**Hand-over after the visit to the rental firm**

They rent equipment to small electronics assemblers and want a benchtop robot that lays hot melt glue from cartridges along housings and frames. Units change hands every few weeks, users are barely trained, and their own mechanics turn a unit round with hand tools. We'd build 300 a year. It is a middle-priced product: sound, without luxury.

**Work**
- Nozzle travel over the work 300 x 300 x 100 mm; glue lines lie 15 to 95 mm above the table.
- 600 mm/s in the plane, 350 mm/s vertically; return to a point within 0.05 mm.
- Work and fixture up to 10 kg; 3 kg of customer's attachments at the nozzle.
- Beads from 1 mm wide.

**Glue**
- 30 ml metal cartridge: 25.4 mm outside, 22.6 mm bore, 115 mm long, rim 29 x 2 mm, Luer lock to ISO 80369-7.
- Up to 200 °C, usually 130 °C. Shop air to 7 bar, by 6 mm tube.
- The side of the head, which hands brush, should stay under 65 °C at the usual setting.

**Place**
- Ordinary, uneven benches. At most 750 wide, 650 deep and 750 mm high, including anything that moves, with a bare table. Two people carry it: 50 kg at most.
- One 230 V outlet, 650 W.
- Their fixtures bolt down with M4 on a 20 mm grid. Their hand pendant has a nine-pin D-sub plug.

**Hard use**
- Glue drips everywhere and must not reach the drives.
- People lean on the base's top: 50 N anywhere.
- Axes get driven into their ends.
- An emergency stop must halt motion and glue, and stay off until reset. The head must not drop when power fails.

**Our side**
We are a small machine builder. Moulds and casting tools won't pay back at this number, and our deburring tumbler takes only small pieces.

---

**What has to move, and how hard**

Three straight motions cover the job. The question is which of them carries the work. If the work stands still, a whole bridge must travel: cross slide, vertical slide, head and attachments are about 9 kg before I add beam, columns and a motor, and the bridge needs driving at both feet. If the table moves, it carries 10 kg of work and about 1.5 kg of its own. The table moves, then, and the bridge is bolted to the base. The price is depth: a 145 mm table with 300 mm of travel sweeps 445 mm, which a 469 mm bed between the panels just holds.

I allow 3 m/s² for the table, and 2 m/s² for the head. With estimated masses and drag:
- Y: 11.5 kg × 3 + 10 N = 45 N
- X: 9.3 kg × 2 + 7 N = 26 N
- Z: 5.4 kg × (9.8 + 2) + 5 N = 69 N

Ball screws would hold position better, but at 600 mm/s they cost more and suffer from dried glue. I take toothed belts, HTD 3M with steel cord, on 20-tooth pulleys: 60 mm a turn, so 600 mm/s is only 600 rpm. NEMA 23 steppers without gearing give about 85, 70 and 90 N at top speed for Y, X and Z. At 6,400 steps a turn one step is 0.0094 mm.

The pulley is overhung on the motor's shaft, which takes 75 N at 20 mm from the flange, or 1.5 N·m. The X and Y belts, set to 35 N a span, pull 70 N at rest, at 19 mm: 1.33 N·m. Z's motor also carries the hanging weight. Its belt is therefore 10 mm wide, not 15, which brings its middle to 16.5 mm, and is set to 24 N. With the slide at the top, the shaft bears 48 N plus 0.72 of the 53 N weight, about 86 N: 1.4 N·m. Starts and stops near the motor add some 40 N on Y, 22 N on X and 11 N on Z for a moment, which makes 2.1, 1.8 and 1.6 N·m. That is over the rating, and a full-force start can leave one span slack. The pulleys therefore need a bearing on their free side too, which also allows tighter belts. The life of the motors' bearings must then be tested, and the belts need a gauge at every service.

Z has a spring-applied 2 N·m brake. Over the pulley's 9.55 mm radius it holds 209 N against 53 N.

**One drive, three times**

Rental mechanics should learn one axis, so all three are built alike: two miniature rails, four blocks, a belt in a trough between them, a tension fork, an optical home switch and rubber buffers 4 mm beyond each end of travel. Rails are size 15 under the table and 12 elsewhere. The trough is part of an aluminium profile, with milled rail seats and a shoulder for one rail.

Bellows would keep glue out, but they tear and take up travel. I put a fixed strip over each trough and let a U-shaped carriage pass round it. The slits beside the strips are under 12 mm, too narrow for the standard test finger. The Y cover faces up and gets leaned on, so it has skirts: 50 N at mid-span bends it about 1 mm, and it has 2 mm over the saddle.

**Frame**

A welded frame would need stress relief and large machining. At 300 a year, extrusion dies pay where moulds don't: the base sides alone use 282 m of profile. A base side or column section turned end for end serves the other hand. Frame profiles are 6063-T6 and sawn; seats and openings are milled, and most end threads are cut in jigs. Cross beams, saddle, carriages, table and forks are 6061-T6.

The base is 120 mm high because the 76 mm Y motor hangs under the bed: 13 mm remains to the floor. The columns are 28 x 90 mm and hollow, and take cables. Accelerating X pushes the bridge with 19 N. Two columns with I = 1.2 × 10⁵ mm⁴ and 256 mm free sway 19 × 256³ / (24 × 69,000 × 1.2 × 10⁵) = 0.0016 mm. Dowels set every main joint of the frame, so a rebuilt machine comes back square.

Motor covers and instrument box are 1.5 mm steel, laser-cut, bent and powder-coated. Small sheet pieces are tumbled; the box is too long for that, so its free edges are broken with a cutter.

**Holding a hot cartridge still**

A metering valve would give finer dots, but glue left to harden or char in it ruins it, and a rental customer will leave it there. I push the cartridge's own piston with timed air. Beyond the cartridge the glue wets only a brass nozzle with a 0.5 mm orifice, and a brass Luer adapter with its O-ring, which leave with the cartridge.

The cartridge hangs by its rim in an aluminium core with two 100 W rods, a thermocouple and a thermal fuse. The core must stay centred though it grows, and must not heat the jacket round it. It rests on 90° cones in a ring of glass-filled PPS, and a wave spring holds it down with 110 N while the cartridge is out. Felt is wound round it, and 10 mm of phenolic laminate separates the jacket from the head plate.

Air at 7 bar on a 22.6 mm bore lifts the cap with 281 N. A hand screw in a hinged yoke holds it. A rigid clamp would see the core grow by some 0.4 mm at 200 °C and have no give. Six disc springs above the screw's nut start at 500 N and end near 770 N. At the yoke's drilled middle that is 385 N × 35.8 mm over about 410 mm³, 34 MPa, which is easy for 6061-T6.

Below the yoke a guard of 1.5 mm aluminium, bent and powder-coated, stands 6.5 mm off the jacket. It is open above and below and slotted at the sides, so air rises through it, and it weighs only about 80 g. Its front edge stops the open yoke at level, which leaves the way up free for the cartridge. Its plain front bears the hot-surface sign, ISO 7010 W017, for the yoke above and the nozzle below, which stays bare to reach the work. The lifter under the cartridge's rim gets as hot as the core, so its ear carries a 34 mm high handle of glass-filled PPS on two screws.

**Power, stop and leads**

A 24 V, 350 W supply, three drivers, a relay and the control board lie on the floor under two removable decks. The stop button drops the relay, which cuts the drivers, sets the brake and vents the air valve; it stays off until reset. A second contact cuts the step signals, in case the relay has welded.

Heater switch, temperature controller, gauge and regulator sit in a box on the left column, away from drips. Heater cable and air tube pass a drag chain over the beam with the Z motor's leads, and then hang in a short loop to the head. Board sockets with different pin-outs differ in series or pole count, so a hurried mechanic can't swap them. The X and Y step leads, the start and purge buttons' leads, and the three home leads still fit each other's sockets and need labels.

**Building and servicing it**

Base sides and cross beams come first. The Y axis is built and tensioned on the bench, then set in. Panels, floor with electronics, and feet follow; then right column, complete X axis, left column, Z axis and head. The side box is hung next, its leads are plugged in through the open decks, and decks, table and chain close the job. The X belt's jack screw is reached with a spanner through a slot in the left column, under the X cover.

**Check against the brief**

- Travel 300 x 300 x 100 mm: met. The nozzle runs from 9 to 109 mm above the table, so 15 to 95 mm is met; work thinner than 9 mm needs a fixture. The table is 210 x 145 mm, so work that fills the whole area needs a plate that overhangs it.
- Speeds and payloads: to be tested. The motors have force to spare, with 45 of 85 N, 26 of 70 N and 69 of 90 N, but their shafts are overloaded for moments. A clamped 3 kg can slip off, so the head plate has four M4 threads for attachments, 96 mm apart across and 20 mm in height. With the 3 kg 60 mm ahead of the plate, each upper screw is pulled with 3 × 11.8 × 60 / 20 / 2 = 53 N. The threads are blind, so that a long screw can't reach the Z axis behind.
- 0.05 mm: to be tested. There are no encoders, so a lost step shows only at the next homing.
- 1 mm bead: to be tested. Timed air follows the glue's temperature and the fill level.
- 200 °C and 7 bar: the clamp holds, 500 N against 281 N. Heating and leaks are to be tested.
- Side of the head under 65 °C: to be tested; I estimate 57 °C for the bare jacket at 130 °C. At 200 °C I expect 79 °C, which is why it has the guard. The jacket's top 20 mm or so stays bare between the yoke's legs, and there 200 °C still means gloves. The guard also keeps some heat in, so this strip gets warmer than my estimates and may pass 65 °C even at 130 °C: it must be measured with the guard on. Nozzle and lifter are always hot, hence the warning and the handle. Cap and cartridge come out hot too, so changing them takes gloves at any setting; guard and handle are to be tested at 200 °C.
- Size: met but for the plugs. It is about 616 mm wide at rest, but the chain's bend passes the right column when X is at that end: about 650 of 750 mm. Depth is 570 of 650 mm without the plugs, height 668 of 750 mm. Both plugs and their cables must share the other 80 mm, which has to be laid out.
- Mass: 45 kg by estimate, to be weighed.
- Power: at most 9.8 A at 24 V, or 235 W, takes about 280 W from the outlet; with 200 W of heat that is 480 of 650 W, met.
- Cartridge, 6 mm tube, M4 grid and nine-pin plug: met. The panel is thinned from behind to 1.2 mm at the socket so that the plug seats fully.
- 50 N on the base's top: met; a deck bends about 0.1 mm. The Y cover is weaker: pressed at its edge in mid-span, it sinks about 1.5 of its 2 mm.
- Uneven benches: four M10 levelling feet with about 16 mm of adjustment, met.
- Drips: strips cover the drives; to be tested with real glue.
- End impacts: buffers on every axis; to be tested at full speed. On Y, the heaviest, 11.5 kg at 600 mm/s is 2.1 J, or about 1.4 kN if the rubber gives 3 mm. It then also presses on the guide blocks' plastic end caps, so the carriages need stop faces ahead of these.
- Stop and power failure: provided for, to be tested on every unit, but missed if the Z belt tears: the brake holds the head through that belt, so the head would drop. A spring must therefore hold up the loaded slide without the belt. Its force and place have to be worked out, and the loads on belt, motor and brake with them. With no attachments it drives the slide up, so the slide must be pinned before the belt comes off. Halting X and Y is missed too: with the drivers cut, X's 1.7 J meets only 7 N of drag and coasts about 0.24 m. The drivers must brake both axes before the relay drops.
- Hand tools: the joints are screwed, for hex keys and spanners; a turn-round is still to be tried.
- Cost: not costed; to be done before release.

One tight spot remains: with X on its left buffer, the heater cable passes less than 1 mm from the Z motor's cover, and touches it as the rubber gives. It carries 230 V, and the air tube beside it is hit next, so a safe run is missed: both must be rerouted and clipped clear of the cover, even with the rubber squeezed flat. The tube's spare coil takes up the room beside the cover, so coil, ties and both runs have to be laid out together.

The model that follows doesn't have five changes yet: the spring, the new run of cable and tube, the pulleys' second bearings, the braking of X and Y, and the stop faces. All hold up its release.

design.py (build123d, millimetres) builds the pieces and their assembly, and ends with product, the parts list, where each made piece names the folder of its shop programs. Its other words: bodies: what moves as one, the first standing still; joins: how the copies of a body hold; joints: a tree, each at 0 in the pose drawn; stops: copies that meet at the end of a range; loops: pins that close a linkage; couples: gears, screws, belts and cables; cables: drawn only; order: each copy with the way it comes from, and how far; show: about six seconds of the product at work; carries: the load of its use; yearly: how many are made in a year; spec: the ratings, loads, sizes and flows of such a product; drives: what moves each axis; tools: tool points with their payload. Part 1 of 5:

FILE: design.py
"""Benchtop hot melt glue dispensing robot: Y table, X carriage on a fixed bridge, Z slide with a heated cartridge head."""

import functools
import math
from collections import namedtuple

from build123d import *


# ---------------------------------------------------------------- Base
BASE_W, BASE_H, BASE_Z = 458, 120, 46
DECK_Z = BASE_Z + BASE_H
SIDE_Y, SIDE_L, SIDE_W = 10, 470, 30
REAR_Y, MID_Y = SIDE_Y + SIDE_L, SIDE_Y + SIDE_L / 2
SIDE_WALL, SIDE_PAD = 4, 8
SIDE_ROOMS = [(8, 46, SIDE_PAD), (50, 88, SIDE_WALL), (92, 109, SIDE_PAD)]  # from, to, outer wall
TEE_SLOT, TEE_LIP, TEE_W, TEE_H = 6, 2, 11, 5
LEDGE_W, LEDGE_T, SOLE_W, SOLE_T = 13, 5, 23, 10  # ledges for deck and feet
PANEL_WALL, PANEL_FLANGE, PANEL_LIP, CAP_T = 3, 6, 20, 1.5
PANEL_L = BASE_W - 2 * CAP_T
SLOPE, NOSE_H, UNDERCUT = 40, 21, 15
APRON_Y = UNDERCUT - SLOPE
REAR_D = 40
FRONT_PORTS = [(1.5, 113.5, 250), (-35, 70, 0), (-20, 8, 45)]  # y, z, way that the port opens
REAR_PORTS = [(8, 115, -45), (35, 115, 225), (35, 8, 135)]
CROSS_W, CROSS_H, CROSS_YS, CROSS_Z = 20, 40, (50, 350), 115
DOWEL_IN, BED_DOWEL_IN = 8, 9  # the bed's dowels end inside its web, under the tension fork
INNER_X = BASE_W / 2 - SIDE_W
BRACKET, BRACKET_T, BRACKET_H, BRACKET_HOLE, BRACKET_Z = 25, 3, 12, 15, 151
DECK_T, DECK_GAP = 3, 0.3
FLOOR_W, FLOOR_FRONT, FLOOR_REAR, FLOOR_T, FOOT_NOTCH = 450, -8, 516, 2, 22
FLOOR_Z = BASE_Z - FLOOR_T
FOOT_X, FOOT_YS, FOOT_D, FOOT_H, FOOT_PAD, FOOT_STUD = 188, (26, 464), 52, 21, 5, 62
BUTTON_XS, STOP_X, BUTTON_D, STOP_D = (30, 80, 180), 130, 19, 22
SOCKET_X, SOCKET_Z, DSUB_SCREWS = 167, 68.5, 25  # DE-9: screws 25 apart
DSUB_SHELL, DSUB_CUTOUT, DSUB_PROUD = (16.3, 7.9, 2.6), (20.5, 11.4, 3.4), 6  # DE-9 socket and its cut-out for rear mounting: width, height, radius
DSUB_WALL, DSUB_POCKET = 1.2, (38, 18, 5.5)  # the panel is thinned from behind, so that the plug goes fully home
ROCKER_W, ROCKER_H = 28, 22  # KCD4 cut-out
INLET_X, INLET_W, INLET_H, INLET_SCREWS = 140, 28, 32, 36  # fused IEC 60320 C14 inlet
FAN_X, FAN_Z, FAN, FAN_SCREWS = -100, 106, 60, 50
VENT_W, VENT_PITCH = 4, 8

# ---------------------------------------------------------------- Electrics on the floor
# Board, relay, drivers and the supply's terminals lie under the two decks, clear of the Y bed and the cross beams.
SUPPLY_XY, SUPPLY, SUPPLY_SCREWS, SUPPLY_PITCH = (112, 330), (115, 215, 30), (50, 150), 9.5
SUPPLY_POLES = ["+1", "+2", "+3", "-1", "-2", "-3", "PE", "N", "L"]
DRIVER_X, DRIVER_YS, DRIVER, DRIVER_SCREWS = -128, (157, 277, 420), (75.5, 118, 34), 112
RELAY_XY, RELAY_SCREWS, RELAY_H, RELAY_TAB_H = (-125, 78), 60, 40, 7
RELAY_TABS = {"coil +": (-17, 7), "coil -": (-17, -7), "hold in": (0, 7), "hold out": (0, -7), "power in": (17, 7), "power out": (17, -7)}
BUS_XY, BUS, BUS_SCREWS, BUS_WAYS, BUS_PITCH, BUS_ROW = (-35, 235), (26, 56, 17), 66, 5, 10, 6  # terminal block: a row for 24 V and a row for 0 V
EARTH_XY, LUG_T, LUG_NUT, TOOTHED_T = (100, 458), 0.8, 3.2, {3: 0.4, 4: 0.5}
BOARD_XY, BOARD, BOARD_R, BOARD_SCREWS, BOARD_MID, STANDOFF_H = (125, 134), (140, 100, 1.6), 2, (130, 90), 32, 8
BOARD_Z, INTAKE_XY = FLOOR_Z + STANDOFF_H, (0, 110)
# Two sockets share a series and a pole count only if they have the same pin-out, so no lead fits where it would do harm.
SOCKET_PITCH = {"PH": 2, "XH": 2.5, "KK": 2.54, "VH": 3.96}  # JST PH, XH and VH; Molex KK 254
SOCKETS = {  # x, y, angle, series, poles
    "pendant": (-45, -42, 0, "PH", 4), "start": (-10, -42, 0, "PH", 2), "reset": (6, -42, 0, "PH", 5), "purge": (22, -42, 0, "PH", 2), "stop": (45, -42, 0, "XH", 5),
    "x step": (-52, 42, 0, "XH", 4), "z step": (-34, 42, 0, "XH", 6), "y step": (-16, 42, 0, "XH", 4),
    "fan": (-4, 42, 0, "KK", 2), "sense": (8, 42, 0, "VH", 3), "relay": (26, 42, 0, "VH", 4), "power": (45, 42, 0, "VH", 2),
    "z home": (-62, -24, 90, "XH", 3), "brake": (-62, 10, 90, "XH", 2), "valve": (-62, 26, 90, "PH", 3), "x home": (62, -26, 90, "XH", 3), "y home": (62, 22, 90, "XH", 3)}

# ---------------------------------------------------------------- Bridge
COLUMN_W, COLUMN_D, COLUMN_Y, COLUMN_TOP, COLUMN_CAP_T = 28, 90, 336, 518, 2
COLUMN_MID, COLUMN_H = COLUMN_Y + COLUMN_D / 2, COLUMN_TOP - BASE_Z
COLUMN_IN, COLUMN_OUT, COLUMN_END = 6, 4, 5  # walls
COLUMN_PORT, GROOVE_W, GROOVE_Y = (22.5, 38), 4, 15
COLUMN_BOLT_Y, COLUMN_BOLT_ZS = 25, (71, 146)
DUCT_D, DUCT_Y, DUCT_Z, BEAM_DUCT_Y = 22, 390, 115, 405  # cable ways
BEAM_H, BEAM_D, BEAM_Z = 96, 78, 470
BEAM_PORT_V, BEAM_PORT_WS = 40, (-22.5, -62)
BEAM_DOWEL_V, BEAM_DOWEL_W, BEAM_BOSS_D = 41, -37, 11
BEAM_WINDOW, BEAM_WINDOW_U = (108, 60), 169  # leaves a finger's room at the X motor's plug
JACK_SLOT, JACK_ENTRY_D = 50, 9  # the X jack screw takes a spanner from the front, under the X cover
RISER_W, RISER_L, RISER_R, RISER_Y, RISER_Z = 14, 36, 4, 397.5, 487  # slot for the X motor's and the Z unit's leads
CHAIN_SOCKET, CHAIN_SOCKET_X, CHAIN_SOCKET_L, CHAIN_PLUG_H = (24, 12, 1.6), -214, 12, 8  # the chain's leads plug into the beam's top
EDGING_T, EDGING_LIP = 1.2, 1
STRIP_W, STRIP_T, X_COVER_L = 79, 3, BASE_W + 2 * COLUMN_W
X_COVER_SCREWS, Z_COVER_SCREWS = (492, 40), 40

# ---------------------------------------------------------------- Belt drives
# An axis is drawn with u (x) along its travel, v (y) across and w (z) up from the underside of its carriage.
Guide = namedtuple("Guide", "name rail_w rail_h pitch head block_w block_l height clear holes")
MGN12 = Guide("MGN12H", 12, 8, 25, 4.5, 27, 45.4, 13, 3, (20, 20))
MGN15 = Guide("MGN15C", 15, 10, 40, 4.5, 32, 42.1, 16, 4, (20, 25))
WEB, WALL, TROUGH = 6, 4, 40
LIP_W = {"y": 1.5, "x": 3.5, "z": 3.5}
MOTOR_W = -41
FLOOR_TOP = MOTOR_W + WEB
SHOULDER_W, SHOULDER_H, SEAT_STOCK, DATUM_RIB = 2.5, 1.5, 0.4, 2
MOTOR, MOTOR_BOLTS, MOTOR_PILOT, MOTOR_FLANGE, SHAFT_D, SHAFT_L = 57, 47.14, 38.1, 5, 8, 21  # NEMA 23
BRAKE_D, BRAKE_L = 52, 32
TEETH, BELT_PITCH, PULLEY_D, FLANGE_D, HUB_D, HUB_L = 20, 3, 18.34, 23, 16, 7  # HTD 3M
BELT_LOW, BELT_BACK = -29.5, 1.23  # wide or narrow, a belt runs as near to its motor's flange as the fork allows
WHEEL_LOW = BELT_LOW - 1.5  # the underside of an idler, or of a pulley's lower flange
BELT_V = PULLEY_D / 2 + BELT_BACK
GRIP_V = BELT_V - 0.2  # the plate squeezes the belt's back
PIN_D, PIN_L, BEARING_D, BEARING_W, SHIM_D, SHIM_BORE, SHIM_T, SPACER_L = 5, 26, 13, 4, 7.5, 5.1, 1, 5  # bearing 695
FORK_TAIL, FORK_ROOT, FORK_W, FORK_BAR, FORK_EAR, FORK_TOP = 30, 14, 16, 39, 10, -8
FORK_GAP, LOCK_U, LOCK_V, LOCK_SLOT, JACK_W = (-32, -11.8), 22, 13.5, 9.5, -22  # the idler floats by 0.2
GRIP_L, GRIP_T, GRIP_H, GRIP_HEEL, GRIP_GROOVES, GRIP_PLATE_T = 34, 16, 30, 13, 11, 3
TOOTH_W, TOOTH_H, TOOTH_US = 2, 1.3, [(i - GRIP_GROOVES // 2) * BELT_PITCH for i in range(GRIP_GROOVES)]
GRIP_SCREW_U, GRIP_CROSS_U, GRIP_CROSS_W, GRIP_CROSS_L = 6, 12.5, -7.5, 9
SENSOR_V, SENSOR_U, SENSOR_SOCKET, FLAG_T = 28, 13, (0, -10.7, 4), 1
FLAG_STEM, FLAG_BACK, FLAG_ARM, FLAG_SCREW = 22, 12, (2, 14), 6
# A carriage meets its buffer 4 past its travel; the rubber is 6.5 thick, and the belt grip is that far from the nearest wheel then.
BUFFER_D, BUFFER_H, BUFFER_LOW, BUFFER_BUSH_D, BUFFER_BUSH_H = 24, 20, 2, 11, 14
PLATE_T, EAR_IN, EAR_OUT, EAR_H, EAR_SCREW_V = 10, 41, 52, 18, 47.5
EAR_GROOVE, SADDLE_GROOVE = (42.5, EAR_OUT, 5), (54, 60, 3)  # over the lips: from, to, depth
EAR_HOUSING_U, EAR_HEAD_US, EAR_DOWEL_U = 40, (31, -4), 14
SOCKET_BACK, BUSH_D, BUSH_PAST, BUSH_V = 22, 8, 33.5, 6  # a sensor's plug of 6 x 4 passes the hole, and the slit bush follows it

# ---------------------------------------------------------------- Axes
BED_L, BED_SLOT_L = SIDE_L - 1, 9  # 0.5 clear of each panel; the rear dowel stands in a slot
BED_W, Y_COVER_TOP, Y_COVER_T, Y_COVER_LIP, Y_COVER_PORT = 118, 22, 3, 12, (55, 16)
END_BLOCK_T, END_BLOCK_W, END_BLOCK_SOLE, END_TONGUE_W, END_TONGUE_LOW = 10, 104, 86, 32, -30
SPANNER_W, SPANNER_T = 40, 4.5  # room for the Y jack screw's spanner, from above
END_PLATE_T, END_PLATE_TOP, END_PLATE_SCREW = 2, 20, (44.5, -1)
SADDLE_IN, SADDLE_OUT, SADDLE_H = 61, 70, 26
TABLE_W, TABLE_D, TABLE_T = 210, 145, 10
TABLE_GRID, TABLE_HOLES, TABLE_SCREW_U, TABLE_DOWEL_U = 20, (7, 10), 30, 10
HOUSING_W, HOUSING_LOW, HOUSING_HIGH, Z_CAP_T, Z_CAP_SCREW_V = 100, -125, 165, 8, 43
STRIP_W0 = PLATE_T + 2
X_POSE, X_FACE_Y, Z_MID = -63, COLUMN_Y + STRIP_W0, 493  # at the foot of Z the nozzle is 9 over the table, so the buffer meets first
Z_FACE_Y = X_FACE_Y - EAR_H + MOTOR_W
HOOD_T, HOOD_LIP, HOOD_SCREW = 1.5, 13, 8
X_HOOD, Z_HOOD, Z_HOOD_NOTCH = (66, 116, 24), (82, 96, 94), (26, 38)  # motor covers

Drive = namedtuple("Drive", "name frame on moves travel pose guide rail_l rail_v block_u carriage_l idler_u motor_u motor_l socket belt_w")
Y = Drive("y", Plane((0, MID_Y, DECK_Z + 10), (0, 1, 0), (0, 0, 1)).location, "frame", "table", 300, -132, MGN15, 400, 38, 25, 92, -189, 189, 76, 90, 15)
X = Drive("x", Plane((0, X_FACE_Y, BEAM_Z), (1, 0, 0), (0, -1, 0)).location, "frame", "carriage", 300, X_POSE, MGN12, 400, 27, 23, 92, -189, 189, 56, 180, 15)
Z = Drive("z", Plane((X_POSE, Z_FACE_Y, Z_MID), (0, 0, 1), (0, -1, 0)).location, "carriage", "head", 100, -4, MGN12, 200, 27, 23, 92, -91, 104, 56, 90, 10)
AXES = (Y, X, Z)

# ---------------------------------------------------------------- Drag chain
LINK_PITCH, LINK_R, LINK_W, LINK_CHEEK, LINK_PIN, LINK_PLAY = 20, 9.8, 40, 2, 5, 0.2
CHAIN_X, CHAIN_Y, CHAIN_FOOT, CHAIN_HEAD = -163, 392, 10, 12
CHAIN_END_L, CHAIN_END_T, CHAIN_END_SCREWS = 35, 2.5, (18, 29)
LINK_ANGLES = [0] * 13 + [3, 9, 30, 43, 68, 92, 118, 142, 156, 166, 171, 173, 174, 175, 176, 177, 177.5]
LINKS_AT_REST, LINK_TURN = 10, 30

# ---------------------------------------------------------------- Head
HEAD_W, HEAD_H, HEAD_T, HEAD_TAPER, HEAD_FOOT, HEAD_R = 110, 213, 10, 33, 68, 4
HEAD_TOP = Z_MID + Z.pose + Z.carriage_l / 2
HEAD_Y = Z_FACE_Y - EAR_H - HEAD_T
BARREL_D, BARREL_L, BARREL_Z, BARREL_CONE, BARREL_TIP_D = 64, 106, 398, 8, 56
JACKET_L = BARREL_L - BARREL_CONE
JACKET_BORE, JACKET_TOP, JACKET_NECK, JACKET_FLAT, JACKET_THREAD, JACKET_THREAD_L = 48.5, 4, 34, 30.5, 50, 10
RELIEF_W, RELIEF_IN, RELIEF_OUT, JACKET_PITCH = 3, 0.5, 1.1, 1.5
WINDOW_W, WINDOW_H, WINDOW_Z, WINDOW_DEPTH, SEAM_Z, SEAM_W, SEAM_H, EDGE = 41, 12, -59, 22, -55, 1, 0.4, 0.6
BREAK_W, BREAK_L, BREAK_T = 19, 71, 10  # heat break
BARREL_SCREW_ZS, BARREL_GRIPS, BARREL_DOWEL_ZS, BARREL_DOWEL_IN = (-15, -58), (4, 5), (-6, -67), 4
BARREL_Y = HEAD_Y - BREAK_T - JACKET_FLAT
NECK_D, NECK_H, COLLAR_D, COLLAR_Z = 29, 5, 30, -115
CORE_D, CORE_TOP, CORE_LOW, CORE_BORE, CORE_FLOOR = 42, -26, -86, 25.6, -88
WRAP_T, WRAP_W, WRAP_ZS = 3, 20, (-52, CORE_LOW)  # glass-fibre tape over and under the window
POCKET_R, TAPER = 17.9, math.tan(math.radians(31))
ROD_D, ROD_L, ROD_ANGLES = 4, 40, (-10, 170)
PROBE_D, PROBE_L, PROBE_ANGLE, FUSE_D, FUSE_L, FUSE_ANGLE = 3, 25, 80, 4, 14, 125
LEAD_R, LEAD_ANGLE, LEAD_THREAD_L, HEAD_LEAD_D = 25, 45, 5, 5
LEAD_TAPPED, LEAD_WAY = LEAD_THREAD_L + 1.5, 16
TERMINAL_W, TERMINAL_SINK, TERMINAL_R, CORE_LUG_T, CORE_LUG = 8, 4, 18.8, 0.5, (4.5, 0, 7)  # the core's earth terminal
JACKET_LUG, BOND_HOLE, BOND_D = (27.5, 130), (22.6, 72), 2.5  # radius and angle of the jacket's earth screw, and of its lead's own hole
# The core stands on 90 degree cones, in the bottom ring and that in the end cap. A wave spring holds it there with 110 N while the
# cartridge is out; the top ring only guides it, and rises by 0.3 as the core grows.
CORE_CONE_D, LOW_RING, LOW_RING_TOP, LOW_RING_Z = 38, (31.2, 39), CORE_LOW - 0.6, -100.8
SEAT_D, SEAT_TOP, END_CAP_HOLE, SPANNER_R, KEY_D, KEY_L = 40, -98, 34, 23, 6.5, 5.4
TOP_RING, TOP_FOOT_H, TOP_FLANGE_T, NECK_PLAY, RING_PLAY = (30.5, 34), 3, 2, 0.04, 0.08  # the spigot's play closes to 0.02 when hot
WAVE_BORE, WAVE_D, WAVE_FREE, WAVE_FITTED = 35, 41, 6, 3
NOZZLE_AF, NOZZLE_HEX, NOZZLE_L, NOZZLE_TIP = 20, 5, 16, 3
NOZZLE_THREAD, NOZZLE_TOP, NOZZLE_NECK, NOZZLE_RELIEF, NOZZLE_BORE, ORIFICE = 16, 14, 14.4, 2, 3, 0.5
NOZZLE_MOUTH, NOZZLE_FUNNEL, NOZZLE_SOCKET, SEAT_Z, BORE_END, CORE_THREAD_TOP = 11.5, 8, 7, -3, 2 - NOZZLE_L, COLLAR_Z + NOZZLE_TOP + 1
CARTRIDGE_D, CARTRIDGE_BORE, CARTRIDGE_L, CARTRIDGE_RIM, CARTRIDGE_PLAY = 25.4, 22.6, 115, 2, 1  # 30 ml cartridge
# Luer lock to ISO 80369-7: a cone of 6 % in a threaded collar; two lugs on the female side.
LUER_TIP, LUER_MOUTH, LUER_TAPER, LUER_L, LUER_PROUD, LUER_COLLAR = 4, 4.3, 0.06, 7.5, 2.1, (7.9, 10.5)
LUER_LUGS, LUER_NECK, LUER_FLATS = (7.8, 0.8), 6.6, 6.7
ADAPTER_L, ADAPTER_AF, ADAPTER_HEX, ADAPTER_BORE, ADAPTER_PILOT, SPOUT_D = 20, 8, (-9, -5), 2.4, (3.7, 8), NOZZLE_SOCKET - 0.1
SPOUT_RING, SPOUT_GROOVE = (4.5, 1.5), (4.6, -19, -17)  # squeezes the O-ring by 20 %, at any length of cartridge
LIFTER_T, LIFTER_EAR, LIFTER_EAR_W, LIFTER_KEY = 6, 30, 12, 1.5
HANDLE_IN, HANDLE_H, HANDLE_SCREW_XS = 16, 34, (19.5, 26.5)  # stands on the lifter's ear, between cap and yoke
NOTCH_W, NOTCH_H = LIFTER_EAR_W + 0.2, LIFTER_KEY + 0.2
CAP_Z = NECK_H + LIFTER_T + CARTRIDGE_RIM
CARTRIDGE_TIP, PISTON_Z = CAP_Z - CARTRIDGE_L, -8  # it hangs by its rim
ADAPTER_Z = CARTRIDGE_TIP + (LUER_MOUTH - LUER_TIP) / LUER_TAPER
CAP_D, CAP_H, STEM_D, STEM_H, AIR_Z, AIR_ANGLE = 28, 19, 12, 12, 9.5, 155
CAP_PLUG_D, CAP_WASHER_BORE, CAP_WASHER_T = 21.8, 22, 1.5  # an air gap and a plastic washer keep the cap and its fitting under 140 C
PLUG_L, ORING, DIMPLE_D, AIR_D, AIR_END = 9, (18, 2.5), 9, 3, AIR_Z + 3
GROOVE = (18.5, -6.5, -3.2)  # diameter, from, to: squeezes the O-ring by 18 %
YOKE_W, YOKE_IN, YOKE_TOP, YOKE_BAR, YOKE_LOW, YOKE_PAD_TOP, YOKE_R = 88, 67, 76, 19.5, -14, 3, 4
YOKE_T, PIVOT_Z, PIVOT_X, PIVOT_L, PIVOT_SINK = 22, -7, 29.5, 10, 2  # the shoulders bear in the jacket
YOKE_STOP_Z = 50  # a screw behind the right leg stops the yoke upright
# The guard's front edge stops the open yoke at level; its sides are lower, clear of the turning legs
GUARD_T, GUARD_W, GUARD_TOP, GUARD_SIDE, GUARD_LOW = 1.5, 80, PIVOT_Z - YOKE_T / 2, -22, -BARREL_L
GUARD_EAR, GUARD_TAB = (54, -42, GUARD_SIDE), (4, GUARD_LOW, -74)  # reach, from, to: ears on the head plate, and tabs behind the jacket below it
PLATE_SCREW_X, GUARD_SCREW_Z, ATTACHMENT_ZS = 48, -32, (-8, 12)
# The hand screw's nut floats in the yoke under six disc springs: 500 N as drawn, and 770 N once the hot core has grown by 0.44.
DISC_D, DISC_BORE, DISC_T, DISC_FREE, DISC_SQUEEZE, DISCS = 16, 8.2, 0.9, 1.25, 0.75, 6  # DIN 2093 A16
DISC_FITTED = DISC_FREE - DISC_SQUEEZE / DISCS
NUT_H, NUT_ROOM_D, NUT_ROOM_TOP, NUT_KEY, STUD_HOLE = 8, DISC_D + 0.2, YOKE_TOP - 3.5, (5.5, 2.5), 6.3
NUT_Z = NUT_ROOM_TOP - DISCS * DISC_FITTED - NUT_H
KNOB_D, KNOB_HUB, KNOB_H, KNOB_LOBES, KNOB_STUD, KNOB_TIP = 30, 18, 22, 11, 42, 4.6
JUNCTION, JUNCTION_Z, JUNCTION_SCREW_ZS, JUNCTION_BORE_Y = (22, 29, 31), 489.5, (496, 510), 18
JUNCTION_EARTH_XZ, JUNCTION_BOND_XZ = (-4.5, 13.5), (5, 14.5)  # the block's earth screw and its lead's hole
GLAND_THREAD, GLAND_L, GLAND_LOCK_Z = 8, 10, 8.5
TIP_Z = BARREL_Z + COLLAR_Z - NOZZLE_L

# ---------------------------------------------------------------- Side box
BOX_W, BOX_H, BOX_T, BOX_Z = 100, 292, 1.5, 229
BOX_D, BOX_LIP, LID_SCREW = 140, 16, 11
BOX_X = -BASE_W / 2 - COLUMN_W
PANEL_X, BOX_TOP, BOX_REAR = BOX_X - BOX_W / 2, BOX_Z + BOX_H, COLUMN_Y + BOX_D
SWITCH_Z, PID_Z, GAUGE_Z, REGULATOR_Z = 479, 420, 332, 272
PID_CUTOUT, GAUGE_D, GAUGE_FLANGE, GAUGE_SCREW_R, REGULATOR_D = 45, 40, 58, 25.5, 30  # 1/16 DIN cut-out
PLUG_X, FITTING_X, BOX_TOP_Y, PLUG_D, FITTING_D = -333, -276, 390, 16, 12
POLE_D, POLE_R, POLE_L, EARTH_POLE_L = 1.5, 3.5, 3, 4.5  # the round connectors' earth pin makes first and breaks last
BOX_DUCT_D, BOX_DUCT_Y, BOX_DUCT_Z = 18, 385, 305
SSR_YZ, SSR_SCREWS, VALVE_YZ, VALVE_SCREWS, BOX_EARTH_YZ = (445, 474), 47.6, (448, 345), 30, (360, 380)
REGULATOR_PORT, VALVE_H, LID_EARTH_YZ = 30, 17, (450, 375)

# ---------------------------------------------------------------- Holes
PITCH = {3: 0.5, 4: 0.7, 5: 0.8, 6: 1, 8: 1, 10: 1.5, 12: 1, 16: 1}
CLEARANCE = {3: 3.4, 4: 4.5, 5: 5.5, 6: 6.6, 10: 11}
COUNTERBORE = {3: 6.5, 4: 8, 5: 10, 6: 11}
CLINCH_HOLE, LEAD_IN, POINT = 4.2, 0.4, math.tan(math.radians(20))
TIGHT, EASY, PIN_TIGHT = -0.02, 0.02, -0.04  # reamers for m6 dowels: 0.012 to 0.032 tight, or 0.008 to 0.028 free; for the h8 idler pins: 0.01 to 0.04 tight
UP = (Align.CENTER, Align.CENTER, Align.MIN)
CUT = Mode.SUBTRACT
SIDES = (1, -1)


def facing(way, points):
    """Places at the points, with z along way."""
    return [Plane(p, (0, 1, 0) if abs(way[0]) > 0.5 else (1, 0, 0), way).location for p in points]


def corners(a, b):
    return [(i * a / 2, j * b / 2) for i in SIDES for j in SIDES]


def polar(r, angle, z=0):
    return r * math.cos(math.radians(angle)), r * math.sin(math.radians(angle)), z


def within(frame, places):
    return [frame * p for p in places]


def own(at, places):
    """The places in the coordinates of the piece that stands at at."""
    return within(at.inverse(), places)


def raised(places, by):
    return [p * Pos(0, 0, by) for p in places]


def flipped(places):
    return [p * Rot(180, 0, 0) for p in places]


# ---------------------------------------------------------------- Where the pieces stand
SIDE_AT = {k: Pos(k * BASE_W / 2, SIDE_Y, BASE_Z) for k in SIDES}
CROSS_AT = [Pos(0, y, CROSS_Z) for y in CROSS_YS]
FRONT_AT, REAR_AT, FLOOR_AT = Pos(0, 0, BASE_Z), Pos(0, REAR_Y, BASE_Z), Pos(0, 0, FLOOR_Z)
BRACKET_AT = [Pos(x, y, BRACKET_Z) * Rot(0, 0, a) for x, y, a in ((-INNER_X, SIDE_Y, 0), (INNER_X, SIDE_Y, 90), (INNER_X, REAR_Y, 180), (-INNER_X, REAR_Y, 270))]
DECK_W, DECK_X = INNER_X - BED_W / 2, (INNER_X + BED_W / 2) / 2
DECK_AT = [Pos(k * DECK_X, MID_Y, DECK_Z - DECK_T) for k in SIDES]
COLUMN_AT = {k: Pos(k * BASE_W / 2, COLUMN_MID, BASE_Z) for k in SIDES}
COLUMN_CAP_AT = [Pos(k * (BASE_W + COLUMN_W) / 2, COLUMN_MID, z) * Rot(0, 0, 90 - 90 * k) for k in SIDES for z in (COLUMN_TOP, BASE_Z - COLUMN_CAP_T)]
CARRIAGE_AT = {a.name: a.frame * Pos(a.pose, 0, 0) for a in AXES}
Y_END_AT = [Y.frame * Rot(0, 0, turn) * Pos(-BED_L / 2, 0, 0) for turn in (0, 180)]
TABLE_AT = CARRIAGE_AT["y"] * Pos(0, 0, SADDLE_H)
X_COVER_AT, Z_COVER_AT = X.frame * Pos(0, 0, STRIP_W0), Z.frame * Pos((HOUSING_LOW + HOUSING_HIGH) / 2, 0, STRIP_W0)
Z_COVER_L = HOUSING_HIGH - HOUSING_LOW + 2 * Z_CAP_T
Z_TOP_AT, Z_LOW_AT = Z.frame * Pos(HOUSING_HIGH + Z_CAP_T, 0, 0) * Rot(0, 0, 180), Z.frame * Pos(HOUSING_LOW - Z_CAP_T, 0, 0)
X_HOOD_AT = X.frame * Pos(BEAM_WINDOW_U, 0, -BEAM_D - X_HOOD[2]) * Rot(0, 0, 90)
Z_HOOD_AT = Z.frame * Pos(Z.motor_u, 0, MOTOR_W - Z_HOOD[2])
HEAD_AT = Plane((X_POSE, HEAD_Y + HEAD_T, HEAD_TOP), (1, 0, 0), (0, -1, 0)).location
BARREL_AT = Pos(X_POSE, BARREL_Y, BARREL_Z)
BREAK_AT = Plane((X_POSE, HEAD_Y, BARREL_Z + sum(BARREL_SCREW_ZS) / 2), (1, 0, 0), (0, -1, 0)).location
CAP_AT = BARREL_AT * Pos(0, 0, CAP_Z) * Rot(0, 0, AIR_ANGLE)
KNOB_AT = BARREL_AT * Pos(0, 0, CAP_Z + CAP_H + STEM_H - (DIMPLE_D - KNOB_TIP) / 2)
ADAPTER_AT = BARREL_AT * Pos(0, 0, ADAPTER_Z)
DISC_AT = [BARREL_AT * Pos(0, 0, NUT_Z + NUT_H + (i + 0.5) * DISC_FITTED) * Rot(180 * i, 0, 0) for i in range(DISCS)]
JUNCTION_AT = Pos(X_POSE - (HEAD_W + JUNCTION[0]) / 2, HEAD_Y + HEAD_T - JUNCTION_BORE_Y, JUNCTION_Z)
BOX_AT = Plane((BOX_X, COLUMN_Y + BOX_D / 2, BOX_Z + BOX_H / 2), (0, 0, 1), (-1, 0, 0)).location
LID_AT = BOX_AT * Pos(0, 0, BOX_W - BOX_T)
BOARD_AT = Pos(*BOARD_XY, BOARD_Z) * Rot(0, 0, 90)

PIVOTS = [Vector(CHAIN_X, CHAIN_Y, COLUMN_TOP + CHAIN_FOOT)]
for link_angle in LINK_ANGLES:
    PIVOTS.append(PIVOTS[-1] + Vector(LINK_PITCH, 0, 0).rotate(Axis.Y, -link_angle))
LINK_AT = [Pos(p) * Rot(0, -a, 0) for p, a in zip(PIVOTS, LINK_ANGLES)]
CHAIN_FOOT_AT, CHAIN_HEAD_AT = Pos(PIVOTS[0]), Pos(PIVOTS[-1].X, CHAIN_Y, Z_MID + Z.motor_u + Z_HOOD[0] / 2 + CHAIN_HEAD)

# Panel parts: on the outer face, z outward
SLOPE_WAY = (0, -math.sqrt(0.5), math.sqrt(0.5))
BUTTONS = facing(SLOPE_WAY, [(x, -SLOPE / 2, DECK_Z - SLOPE / 2) for x in BUTTON_XS])
STOP, = facing(SLOPE_WAY, [(STOP_X, -SLOPE / 2, DECK_Z - SLOPE / 2)])
PENDANT, MAINS_SWITCH = facing((0, -1, 0), [(-SOCKET_X, APRON_Y, SOCKET_Z), (SOCKET_X, APRON_Y, SOCKET_Z)])
INLET, FAN_AT = facing((0, 1, 0), [(INLET_X, REAR_Y + REAR_D, FAN_Z), (FAN_X, REAR_Y + REAR_D, FAN_Z)])
HEAT_SWITCH, PID, GAUGE, REGULATOR = facing((0, -1, 0), [(PANEL_X, COLUMN_Y, z) for z in (SWITCH_Z, PID_Z, GAUGE_Z, REGULATOR_Z)])
BOX_SOCKET, AIR_OUT = facing((0, 0, 1), [(x, BOX_TOP_Y, BOX_TOP) for x in (PLUG_X, FITTING_X)])
AIR_IN, = facing((0, 1, 0), [(PANEL_X - REGULATOR_PORT, BOX_REAR, REGULATOR_Z)])
SSR_AT, VALVE_AT, BOX_EARTH, BOX_DUCT = facing((-1, 0, 0), [(BOX_X - BOX_T, *p) for p in (SSR_YZ, VALVE_YZ, BOX_EARTH_YZ, (BOX_DUCT_Y, BOX_DUCT_Z))])
LID_EARTH, = facing((1, 0, 0), [(BOX_X - BOX_W + BOX_T, *LID_EARTH_YZ)])
HEAD_SOCKET, HEAD_GLAND = JUNCTION_AT * Pos(0, 0, JUNCTION[2]), JUNCTION_AT * Rot(180, 0, 0)
CAP_FITTING = CAP_AT * facing((1, 0, 0), [(CAP_D / 2 - 1, 0, AIR_Z)])[0]

# Cable ties: z along the bundle, x from the air tube to the heater cable
# The leads hang in a free loop from the first tie, beside the Z motor, to the other two over the head
LEADS_D = 6
COIL_TIE_AT = Plane((-253, 392, 594), (0.2, 0, -1), (1, 0, 0.2)).location
TIE_AT = [Plane(at, across, run).location for at, across, run in (((-138, 383, 620), (0, -1, 1), (-1, 0, 0)), ((-162, 276, 595), (1, 0, 1), (3, -4, -3)), ((-141, 259, 566), (1, 0, 0), (0, -1, -2)))]

# ---------------------------------------------------------------- Screws and dowels: on the joint face, z toward the head
CROSS_SCREWS = {k: facing((k, 0, 0), [(k * INNER_X, y, CROSS_Z + j * CROSS_H / 4) for y in CROSS_YS for j in SIDES]) for k in SIDES}
CROSS_DOWELS = {k: facing((k, 0, 0), [(k * INNER_X, y, CROSS_Z) for y in CROSS_YS]) for k in SIDES}
BRACKET_HOLES = facing((0, 1, 0), [(BRACKET_HOLE, 0, 0)]) + facing((1, 0, 0), [(0, BRACKET_HOLE, 0)])
BRACKET_SCREWS = [at * p for at in BRACKET_AT for p in BRACKET_HOLES]
BRACKET_SIDE = {k: [p for p in BRACKET_SCREWS if abs(p.position.X - k * INNER_X) < 1] for k in SIDES}
BRACKET_FRONT, BRACKET_REAR = ([p for p in BRACKET_SCREWS if abs(p.position.Y - y) < 1] for y in (SIDE_Y, REAR_Y))
FRONT_CAP_SCREWS = [p for k in SIDES for p in within(FRONT_AT, facing((k, 0, 0), [(k * PANEL_L / 2, y, z) for y, z, _ in FRONT_PORTS]))]
REAR_CAP_SCREWS = [p for k in SIDES for p in within(REAR_AT, facing((k, 0, 0), [(k * PANEL_L / 2, y, z) for y, z, _ in REAR_PORTS]))]
FLOOR_SIDE = {k: facing((0, 0, -1), [(k * FOOT_X, MID_Y + j * 160, BASE_Z) for j in (-1, 0, 1)]) for k in SIDES}
FLOOR_FRONT_SCREWS, FLOOR_REAR_SCREWS = (facing((0, 0, -1), [(j * 130, y, BASE_Z) for j in (-1, 0, 1)]) for y in (SIDE_Y / 2, REAR_Y + REAR_D / 2))
FLOOR_SCREWS = FLOOR_SIDE[1] + FLOOR_SIDE[-1] + FLOOR_FRONT_SCREWS + FLOOR_REAR_SCREWS
FEET = {k: facing((0, 0, -1), [(k * FOOT_X, y, BASE_Z) for y in FOOT_YS]) for k in SIDES}
DECK_HOLES = facing((0, 0, 1), [(k * (DECK_W / 2 - 7), j * 215, 0) for k in SIDES for j in (-1, 0, 1)])
DECK_SCREWS = [at * p for at in DECK_AT for p in DECK_HOLES]
BED_SCREWS = facing((0, 0, -1), [(k * 43, y, CROSS_Z + CROSS_H / 2) for y in CROSS_YS for k in SIDES])
BED_DOWELS = facing((0, 0, 1), [(0, y, CROSS_Z + CROSS_H / 2) for y in CROSS_YS])
COLUMN_BOLTS = {k: facing((k, 0, 0), [(k * BASE_W / 2, COLUMN_MID + j * COLUMN_BOLT_Y, z) for j in SIDES for z in COLUMN_BOLT_ZS]) for k in SIDES}
COLUMN_DOWELS = {k: facing((k, 0, 0), [(k * BASE_W / 2, COLUMN_MID, z) for z in COLUMN_BOLT_ZS]) for k in SIDES}
DUCT = {k: facing((k, 0, 0), [(k * BASE_W / 2, DUCT_Y, DUCT_Z)]) for k in SIDES}
BEAM_DUCT, = facing((-1, 0, 0), [(BASE_W / 2, BEAM_DUCT_Y, BEAM_Z)])
COLUMN_RISER, CHAIN_SOCKET_AT = facing((1, 0, 0), [(-BASE_W / 2, RISER_Y, RISER_Z)])[0], Pos(CHAIN_SOCKET_X, RISER_Y, COLUMN_TOP)
BEAM_DOWELS = {k: within(X.frame, facing((k, 0, 0), [(k * BASE_W / 2, j * BEAM_DOWEL_V, BEAM_DOWEL_W) for j in SIDES])) for k in SIDES}
BEAM_SCREWS = {k: within(X.frame, facing((k, 0, 0), [(k * BASE_W / 2, j * BEAM_PORT_V, w) for j in SIDES for w in BEAM_PORT_WS])) for k in SIDES}
COLUMN_CAP_SCREWS = {k: [p for j, z in ((1, COLUMN_H), (-1, 0)) for p in within(COLUMN_AT[k], facing((0, 0, j), [(k * COLUMN_PORT[0], i * COLUMN_PORT[1], z) for i in SIDES]))] for k in SIDES}
X_COVER_HOLES = facing((0, 0, 1), [(u, v, 0) for u, v in corners(*X_COVER_SCREWS)])
Z_COVER_HOLES = facing((0, 0, 1), [(u, v, 0) for u, v in corners(Z_COVER_L - Z_CAP_T, Z_COVER_SCREWS)])
END_BLOCK_HOLES = facing((0, 0, 1), [(END_BLOCK_T / 2, k * Y.rail_v, -MGN15.height) for k in SIDES])
END_PLATE_HOLES, Y_COVER_HOLES = (facing((-1, 0, 0), [(0, k * v, w) for k in SIDES]) for v, w in (END_PLATE_SCREW, Y_COVER_PORT))
JACK_HOLE = facing((-1, 0, 0), [(0, 0, JACK_W)])
Z_CAP_HOLES = facing((-1, 0, 0), [(Z_CAP_T, k * Z_CAP_SCREW_V, w) for k in SIDES for w in (-MGN12.height - WEB / 2, MOTOR_W + WEB / 2)])
TABLE_SCREWS = facing((0, 0, 1), [(u, v, SADDLE_H) for u, v in corners(2 * TABLE_SCREW_U, SADDLE_IN + SADDLE_OUT)])
TABLE_DOWELS = facing((0, 0, 1), [(k * TABLE_DOWEL_U, k * (SADDLE_IN + SADDLE_OUT) / 2, SADDLE_H) for k in SIDES])
HOUSING_SCREWS, HEAD_SCREWS, EAR_DOWELS = (facing((0, 0, 1), [(u, k * EAR_SCREW_V, EAR_H) for u in us for k in SIDES]) for us in ((EAR_HOUSING_U, -EAR_HOUSING_U), EAR_HEAD_US, (EAR_DOWEL_U,)))
X_HOOD_SCREWS, Z_HOOD_SCREWS = (within(at, facing((0, 0, -1), [(x, y, h) for x, y in corners(a + 2 * HOOD_SCREW, b - 26)])) for at, (a, b, h) in ((X_HOOD_AT, X_HOOD), (Z_HOOD_AT, Z_HOOD)))
CHAIN_FOOT_SCREWS, CHAIN_HEAD_SCREWS = (within(at, facing((0, 0, 1), [(-x, 0, -h) for x in CHAIN_END_SCREWS])) for at, h in ((CHAIN_FOOT_AT, CHAIN_FOOT), (CHAIN_HEAD_AT, CHAIN_HEAD)))
BARREL_SCREWS, BARREL_DOWELS = (facing((0, 1, 0), [(0, JACKET_FLAT, z) for z in zs]) for zs in (BARREL_SCREW_ZS, BARREL_DOWEL_ZS))
YOKE_STOP = within(BARREL_AT, facing((0, -1, 0), [((YOKE_IN + YOKE_W) / 4, JACKET_FLAT + BREAK_T, YOKE_STOP_Z)]))
GUARD_SCREWS, ATTACHMENT_THREADS = (facing((0, -1, 0), [(k * PLATE_SCREW_X, JACKET_FLAT + BREAK_T, z) for z in zs for k in SIDES]) for zs in ((GUARD_SCREW_Z,), ATTACHMENT_ZS))
LIFTER_SCREWS = facing((0, 0, -1), [(x, 0, NECK_H + LIFTER_T) for x in HANDLE_SCREW_XS])
NUT_KEY_SCREW = facing((0, 1, 0), [(0, YOKE_T / 2, NUT_Z + NUT_H / 2 + 0.25)])
YOKE_PIVOTS = [facing((k, 0, 0), [(k * PIVOT_X, 0, PIVOT_Z)])[0] for k in SIDES]
JUNCTION_SCREWS = facing((-1, 0, 0), [(X_POSE - HEAD_W / 2, HEAD_Y + HEAD_T / 2, z) for z in JUNCTION_SCREW_ZS])
GLAND_LOCK = facing((0, -1, 0), [(0, JUNCTION_BORE_Y - JUNCTION[1], GLAND_LOCK_Z)])
JACKET_EARTH, CORE_EARTH = [Pos(polar(*JACKET_LUG))], [Rot(0, 0, LEAD_ANGLE) * Pos(POCKET_R, 0, CORE_TOP - TERMINAL_SINK)]
JUNCTION_EARTH, JUNCTION_BOND = (facing((0, 1, 0), [(x, JUNCTION_BORE_Y, z)]) for x, z in (JUNCTION_EARTH_XZ, JUNCTION_BOND_XZ))
BOX_SCREWS = facing((-1, 0, 0), [(BOX_X, COLUMN_MID + y, BOX_Z + BOX_H / 2 + z) for y, z in corners(60, 240)])
LID_HOLES = facing((0, 0, 1), [(x, y, 0) for x, y in corners(BOX_H - 2 * LID_SCREW, BOX_D - 40)])
GAUGE_HOLES = [Pos(polar(GAUGE_SCREW_R, 90 + 120 * i)) for i in range(3)]
SSR_HOLES, VALVE_HOLES = [Pos(0, k * SSR_SCREWS / 2) for k in SIDES], [Pos(k * VALVE_SCREWS / 2, 0) for k in SIDES]
BOX_NUTS = within(LID_AT, LID_HOLES) + within(GAUGE, GAUGE_HOLES) + within(SSR_AT, SSR_HOLES) + within(VALVE_AT, VALVE_HOLES)
PENDANT_HOLES, INLET_HOLES = ([Pos(k * d / 2, 0) for k in SIDES] for d in (DSUB_SCREWS, INLET_SCREWS))
FAN_HOLES = [Pos(*p) for p in corners(FAN_SCREWS, FAN_SCREWS)]
SUPPLY_AT, RELAY_AT, BUS_AT, EARTH_AT = (Pos(*p, BASE_Z) for p in (SUPPLY_XY, RELAY_XY, BUS_XY, EARTH_XY))
DRIVER_AT = [Pos(DRIVER_X, y, BASE_Z) for y in DRIVER_YS]
SUPPLY_HOLES = facing((0, 0, -1), [(*p, 0) for p in corners(*SUPPLY_SCREWS)])
DRIVER_HOLES, RELAY_HOLES = [Pos(0, k * DRIVER_SCREWS / 2) for k in SIDES], [Pos(k * RELAY_SCREWS / 2, 0) for k in SIDES]
BUS_HOLES = [Pos(0, k * BUS_SCREWS / 2) for k in SIDES]
TRAY_STUDS = [at * p for at in DRIVER_AT for p in DRIVER_HOLES] + within(RELAY_AT, RELAY_HOLES) + within(BUS_AT, BUS_HOLES)
BOARD_HOLES = [Pos(*p) for p in corners(*BOARD_SCREWS)] + [Pos(0, k * BOARD_MID) for k in SIDES]
MOTOR_HOLES = facing((0, 0, -1), [(*p, 0) for p in corners(MOTOR_BOLTS, MOTOR_BOLTS)])
LOCK_HOLES = [Pos(-LOCK_U, k * LOCK_V, FLOOR_TOP) for k in SIDES]
GRIP_HOLES = [Pos(k * GRIP_SCREW_U, GRIP_V - GRIP_T / 2) for k in SIDES]
GRIP_CROSS = facing((0, -1, 0), [(k * GRIP_CROSS_U, GRIP_V, GRIP_CROSS_W) for k in SIDES])
FLAG_HOLES = facing((0, 0, -1), [(-FLAG_SCREW, k * FLAG_SCREW, 0) for k in SIDES])
SENSOR_HOLES = [Pos(6.2, k * 4) for k in SIDES]


def rails_of(a):
    return [Pos(0, k * a.rail_v, -a.guide.height) for k in SIDES]


def rail_holes(guide, length):
    count = int((length - 10) // guide.pitch) + 1
    return [Pos((i - (count - 1) / 2) * guide.pitch, 0) for i in range(count)]


def rail_screws(a):
    return [rail * p for rail in rails_of(a) for p in rail_holes(a.guide, a.rail_l)]


def blocks_of(a):
    return [Pos(*p) for p in corners(2 * a.block_u, 2 * a.rail_v)]


def block_screws(a):
    return [block * Pos(*p) for block in blocks_of(a) for p in corners(*a.guide.holes)]


def buffers_of(a):
    return [Pos(k * (a.rail_l + BUFFER_D) / 2, -a.rail_v, -a.guide.height) for k in SIDES]


def sensor_of(a):
    return Pos((a.travel + a.carriage_l) / 2 + SENSOR_U, SENSOR_V, -a.guide.height)


def motor_of(a):
    return Pos(a.motor_u, 0, MOTOR_W)


def idler_of(a):
    return Pos(a.idler_u, 0, 0)


def flag_of(a):
    return Pos(a.carriage_l / 2, 0, 0)


def wheel_top(belt_w):
    """The top of an idler or a pulley."""
    return BELT_LOW + belt_w + 1.5


def set_screws():
    """On the rim of a pulley's hub: one over the shaft's flat, one square to it."""
    w = WHEEL_LOW - HUB_L / 2
    return facing((1, 0, 0), [(HUB_D / 2, 0, w)]) + facing((0, 1, 0), [(0, HUB_D / 2, w)])


def bush_of(a):
    """Where the sensor's lead passes the trough's floor, beyond the motor."""
    return Pos(a.motor_u + BUSH_PAST, BUSH_V, FLOOR_TOP)


def datum_of(a):
    """The inner flanks of the blocks on the datum rail."""
    return a.guide.block_w / 2 - a.rail_v


# ================================================================ Features
def turned(profile):
    """A round solid from its (radius, z) outline."""
    return Solid.revolve(Face(Wire.make_polygon([(r, 0, z) for r, z in profile])), 360, Axis.Z)


def sunk(places, profile):
    with Locations(*places):
        add(turned(profile), mode=CUT)


def drilled(places, d, depth, blind=False):
    sunk(places, [(0, 0), (d / 2, 0), (d / 2, -depth), (0, -depth - blind * d / 2 * POINT)])


def tapped(places, size, depth, blind=False):
    """Threads lie at the major diameter; a blind one is drilled two pitches deeper."""
    if not blind:
        return drilled(places, size, depth)
    core, deep = (size - PITCH[size]) / 2, depth + 2 * PITCH[size]
    sunk(places, [(0, 0), (size / 2, 0), (size / 2, -depth), (core, -depth), (core, -deep), (0, -deep - core * POINT)])


def cleared(places, size, thickness):
    """Clearance holes from the joint face toward the head."""
    drilled(raised(places, thickness), CLEARANCE[size], thickness)


def counterbored(places, size, grip, thickness):
    cleared(places, size, grip)
    drilled(raised(places, thickness), COUNTERBORE[size], thickness - grip)


def reamed(places, d, depth, blind=False):
    """An H7 hole with a lead-in; a blind one is drilled a little deeper."""
    r, pilot = d / 2, round(d - 0.2, 1) / 2
    end = [(pilot, -depth), (pilot, -depth - 0.6), (0, -depth - 0.6 - pilot * POINT)] if blind else [(0, -depth)]
    sunk(places, [(0, 0), (r + LEAD_IN, 0), (r, -LEAD_IN), (r, -depth), *end])


def window(places, w, h, r, depth):
    """A rectangle with round corners, or a slot, cut down from each place."""
    with Locations(*places):
        add(Solid.extrude(rounded(w, h, r).face(), (0, 0, -depth)), mode=CUT)


def rounded(w, h, r):
    with BuildSketch(mode=Mode.PRIVATE) as s:
        if 2 * r < min(w, h):
            RectangleRounded(w, h, r)
        else:
            SlotOverall(max(w, h), min(w, h), rotation=90 * (h > w))
    return s.sketch


def span(x0, x1, y0, y1, mode=Mode.ADD):
    with Locations(((x0 + x1) / 2, (y0 + y1) / 2)):
        Rectangle(abs(x1 - x0), abs(y1 - y0), mode=mode)


def block(x0, x1, y0, y1, z0, z1, mode=Mode.ADD):
    with Locations(((x0 + x1) / 2, (y0 + y1) / 2, (z0 + z1) / 2)):
        Box(abs(x1 - x0), abs(y1 - y0), abs(z1 - z0), mode=mode)


def near(sketch, points):
    return [sketch.vertices().sort_by_distance((*p, 0))[0] for p in points]


def screw_port(x, y, size, opens):
    """An extruded boss at the tap's core size, open over 60 degrees."""
    core = size - PITCH[size]
    with Locations(Pos(x, y) * Rot(0, 0, opens)):
        Circle(size * 0.75 + 1)
        Circle(core / 2, mode=CUT)
        Rectangle(size * 0.75 + 1.2, core / 2, align=(Align.MIN, Align.CENTER), mode=CUT)


def bent(points, t):
    """The section of a strip whose middle runs through the points, bent at right angles with an inner radius of t."""
    points = [Vector(*p) for p in points]
    left = [(b - a).normalized().rotate(Axis.Z, 90) * t / 2 for a, b in zip(points, points[1:])]
    shift = [left[0], *(a + b for a, b in zip(left, left[1:])), left[-1]]
    with BuildSketch(mode=Mode.PRIVATE) as s:
        Polygon(*[p - d for p, d in zip(points, shift)], *[p + d for p, d in zip(points, shift)][::-1], align=None)
        for p, d, a, b in zip(points[1:], shift[1:], left, left[1:]):
            inward = d if a.cross(b).Z > 0 else -d
            fillet(s.vertices().sort_by_distance(p - inward)[0], 2 * t)
            fillet(s.vertices().sort_by_distance(p + inward)[0], t)
    return s.sketch

def tray(a, b, depth, t, lip):
    """A folded tray on z = 0. Its end walls have a lip, inward if negative; its side walls close the corners."""
    x, y, z, relief = (a - t) / 2, (b - t) / 2, depth - t / 2, 2.5 * t
    extrude(Plane.XZ * bent([(-a / 2 - lip, z), (-x, z), (-x, t / 2), (x, t / 2), (x, z), (a / 2 + lip, z)], t), b / 2 - relief, both=True)
    extrude(Plane.YZ * bent([(-y, depth), (-y, t / 2), (y, t / 2), (y, depth)], t), a / 2 - relief, both=True)
    for k in SIDES:
        block(-a / 2, a / 2, k * b / 2, k * (b / 2 - t), relief, depth)
        block(k * a / 2, k * (a / 2 - t), -b / 2 + t + 0.3, b / 2 - t - 0.3, relief, depth - relief)


# ================================================================ Base
def side_section(k):
    with BuildSketch(mode=Mode.PRIVATE) as s:
        span(0, -k * SIDE_W, 0, BASE_H)
        span(-k * SIDE_W, -k * (SIDE_W + LEDGE_W), BASE_H - DECK_T - LEDGE_T, BASE_H - DECK_T)
        span(-k * SIDE_W, -k * (SIDE_W + SOLE_W), 0, SOLE_T)
        for low, high, wall in SIDE_ROOMS:
            span(-k * wall, -k * (SIDE_W - SIDE_WALL), low, high, CUT)
        span(-k * (SIDE_W - TEE_SLOT) / 2, -k * (SIDE_W + TEE_SLOT) / 2, BASE_H - TEE_LIP, BASE_H, CUT)
        span(-k * (SIDE_W - TEE_W) / 2, -k * (SIDE_W + TEE_W) / 2, BASE_H - TEE_LIP - TEE_H, BASE_H - TEE_LIP, CUT)
        fillet(s.vertices(), 0.5)
    return Plane.XZ * s.sketch


def base_side(k):
    at = SIDE_AT[k]
    with BuildPart() as p:
        extrude(side_section(k), SIDE_L, dir=(0, 1, 0))
        cleared(own(at, CROSS_SCREWS[k]), 6, SIDE_WALL)
        drilled(raised(own(at, CROSS_SCREWS[k]), SIDE_W), COUNTERBORE[6], SIDE_WALL)
        reamed(flipped(own(at, CROSS_DOWELS[k])), 6 + EASY, SIDE_WALL)
        tapped(own(at, COLUMN_BOLTS[k]), 6, SIDE_PAD)
        reamed(own(at, COLUMN_DOWELS[k]), 6 + TIGHT, SIDE_PAD)
        drilled(own(at, DUCT[k]), DUCT_D, SIDE_W)
        drilled(own(at, DUCT[k]), DUCT_D + 3, SIDE_WALL)
        tapped(own(at, BRACKET_SIDE[k]), 4, SIDE_WALL)
        tapped(own(at, FLOOR_SIDE[k]), 4, SOLE_T)
        tapped(own(at, FEET[k]), 10, SOLE_T)
        tapped(own(at, [s for s in DECK_SCREWS if k * s.position.X > DECK_X]), 3, LEDGE_T)
    return p.part


def make_base_side_right():
    return base_side(1)


def make_base_side_left():
    return base_side(-1)


def make_cross_beam():
    at = CROSS_AT[0]
    with BuildPart() as p:
        Box(2 * INNER_X, CROSS_W, CROSS_H)
        tapped(own(at, CROSS_SCREWS[1][:2] + CROSS_SCREWS[-1][:2]), 6, 14, blind=True)
        cleared(own(at, BED_SCREWS[:2]), 5, CROSS_H)
        reamed(own(at, BED_DOWELS[:1]), 6 + TIGHT, BED_DOWEL_IN, blind=True)
        reamed(own(at, CROSS_DOWELS[1][:1] + CROSS_DOWELS[-1][:1]), 6 + TIGHT, DOWEL_IN, blind=True)
    return p.part


def make_corner_bracket():
    with BuildPart() as p:
        with BuildSketch():
            span(0, BRACKET, 0, BRACKET_T)
            span(0, BRACKET_T, 0, BRACKET)
        extrude(amount=BRACKET_H / 2, both=True)
        cleared(BRACKET_HOLES, 4, BRACKET_T)
    return p.part


FRONT_OUTLINE = [(SIDE_Y, BASE_H), (0, BASE_H), (-SLOPE, BASE_H - SLOPE), (-SLOPE, BASE_H - SLOPE - NOSE_H), (APRON_Y, BASE_H - SLOPE - NOSE_H - UNDERCUT), (APRON_Y, 0), (SIDE_Y, 0)]


def front_section():
    t, lean = PANEL_WALL, PANEL_WALL * math.tan(math.radians(22.5))
    brow, chin, throat = FRONT_OUTLINE[2:5]
    inside = [(APRON_Y + t, PANEL_FLANGE), (throat[0] + t, throat[1] + lean), (chin[0] + t, chin[1] + lean), (brow[0] + t, brow[1] - lean), (t + lean - PANEL_FLANGE, BASE_H - PANEL_FLANGE)]
    with BuildSketch(mode=Mode.PRIVATE) as s:
        Polygon(*FRONT_OUTLINE, (SIDE_Y, PANEL_FLANGE), *inside, (SIDE_Y - PANEL_FLANGE, BASE_H - PANEL_FLANGE), (SIDE_Y - PANEL_FLANGE, BASE_H - PANEL_LIP), (SIDE_Y, BASE_H - PANEL_LIP), align=None)
        fillet(near(s, FRONT_OUTLINE[1:5]), 5)
        fillet(near(s, FRONT_OUTLINE[5:6]), 1.5)
        fillet(near(s, inside[1:4]), 2)
        span(-5, SIDE_Y, BASE_H - 8.5, BASE_H - PANEL_FLANGE)
        for y, z, opens in FRONT_PORTS:
            screw_port(y, z, 3, opens)
    return Plane.YZ * s.sketch


def dsub(w, h, r):
    """The outline of a D-sub shell: its flanks lean by 10 degrees, and w is taken over the rounded corners."""
    top = w / 2 - r + r / math.tan(math.radians(40))
    low = top - h * math.tan(math.radians(10))
    with BuildSketch(mode=Mode.PRIVATE) as s:
        Polygon((-low, -h / 2), (low, -h / 2), (top, h / 2), (-top, h / 2), align=None)
        fillet(s.vertices(), r)
    return s.sketch


def make_front_panel():
    at = FRONT_AT
    with BuildPart() as p:
        extrude(front_section(), PANEL_L / 2, both=True)
        drilled(own(at, BUTTONS), BUTTON_D + 0.2, PANEL_WALL)
        drilled(own(at, [STOP]), STOP_D + 0.3, PANEL_WALL)
        window(own(at, [MAINS_SWITCH]), ROCKER_W, ROCKER_H, 1.6, PANEL_WALL)
        extrude(at.inverse() * PENDANT * dsub(*DSUB_CUTOUT), PANEL_WALL, dir=(0, 1, 0), mode=CUT)
        window(own(at, raised([PENDANT], -DSUB_WALL)), *DSUB_POCKET, PANEL_WALL - DSUB_WALL)
        drilled(own(at, within(PENDANT, PENDANT_HOLES)), CLEARANCE[3], PANEL_WALL)
        tapped(own(at, BRACKET_FRONT), 4, PANEL_FLANGE)
        tapped(own(at, FLOOR_FRONT_SCREWS), 4, PANEL_FLANGE)
        tapped(own(at, FRONT_CAP_SCREWS), 3, 8)
    return p.part


def make_front_cap():
    with BuildPart() as p:
        with BuildSketch() as s:
            Polygon(*FRONT_OUTLINE, align=None)
            fillet(near(s, FRONT_OUTLINE[1:5]), 5)
            fillet(near(s, FRONT_OUTLINE[5:6]), 1.5)
            with Locations(*[port[:2] for port in FRONT_PORTS]):
                Circle(CLEARANCE[3] / 2, mode=CUT)
        extrude(amount=CAP_T)
    return p.part


def rear_section():
    with BuildSketch(mode=Mode.PRIVATE) as s:
        span(0, REAR_D, 0, BASE_H)
        span(PANEL_FLANGE, REAR_D - PANEL_WALL, PANEL_FLANGE, BASE_H - PANEL_WALL, CUT)
        span(0, PANEL_FLANGE, PANEL_FLANGE, BASE_H - PANEL_LIP, CUT)
        fillet(s.vertices().group_by(Axis.X)[-1], 3)
        for y, z, opens in REAR_PORTS:
            screw_port(y, z, 3, opens)
    return Plane.YZ * s.sketch
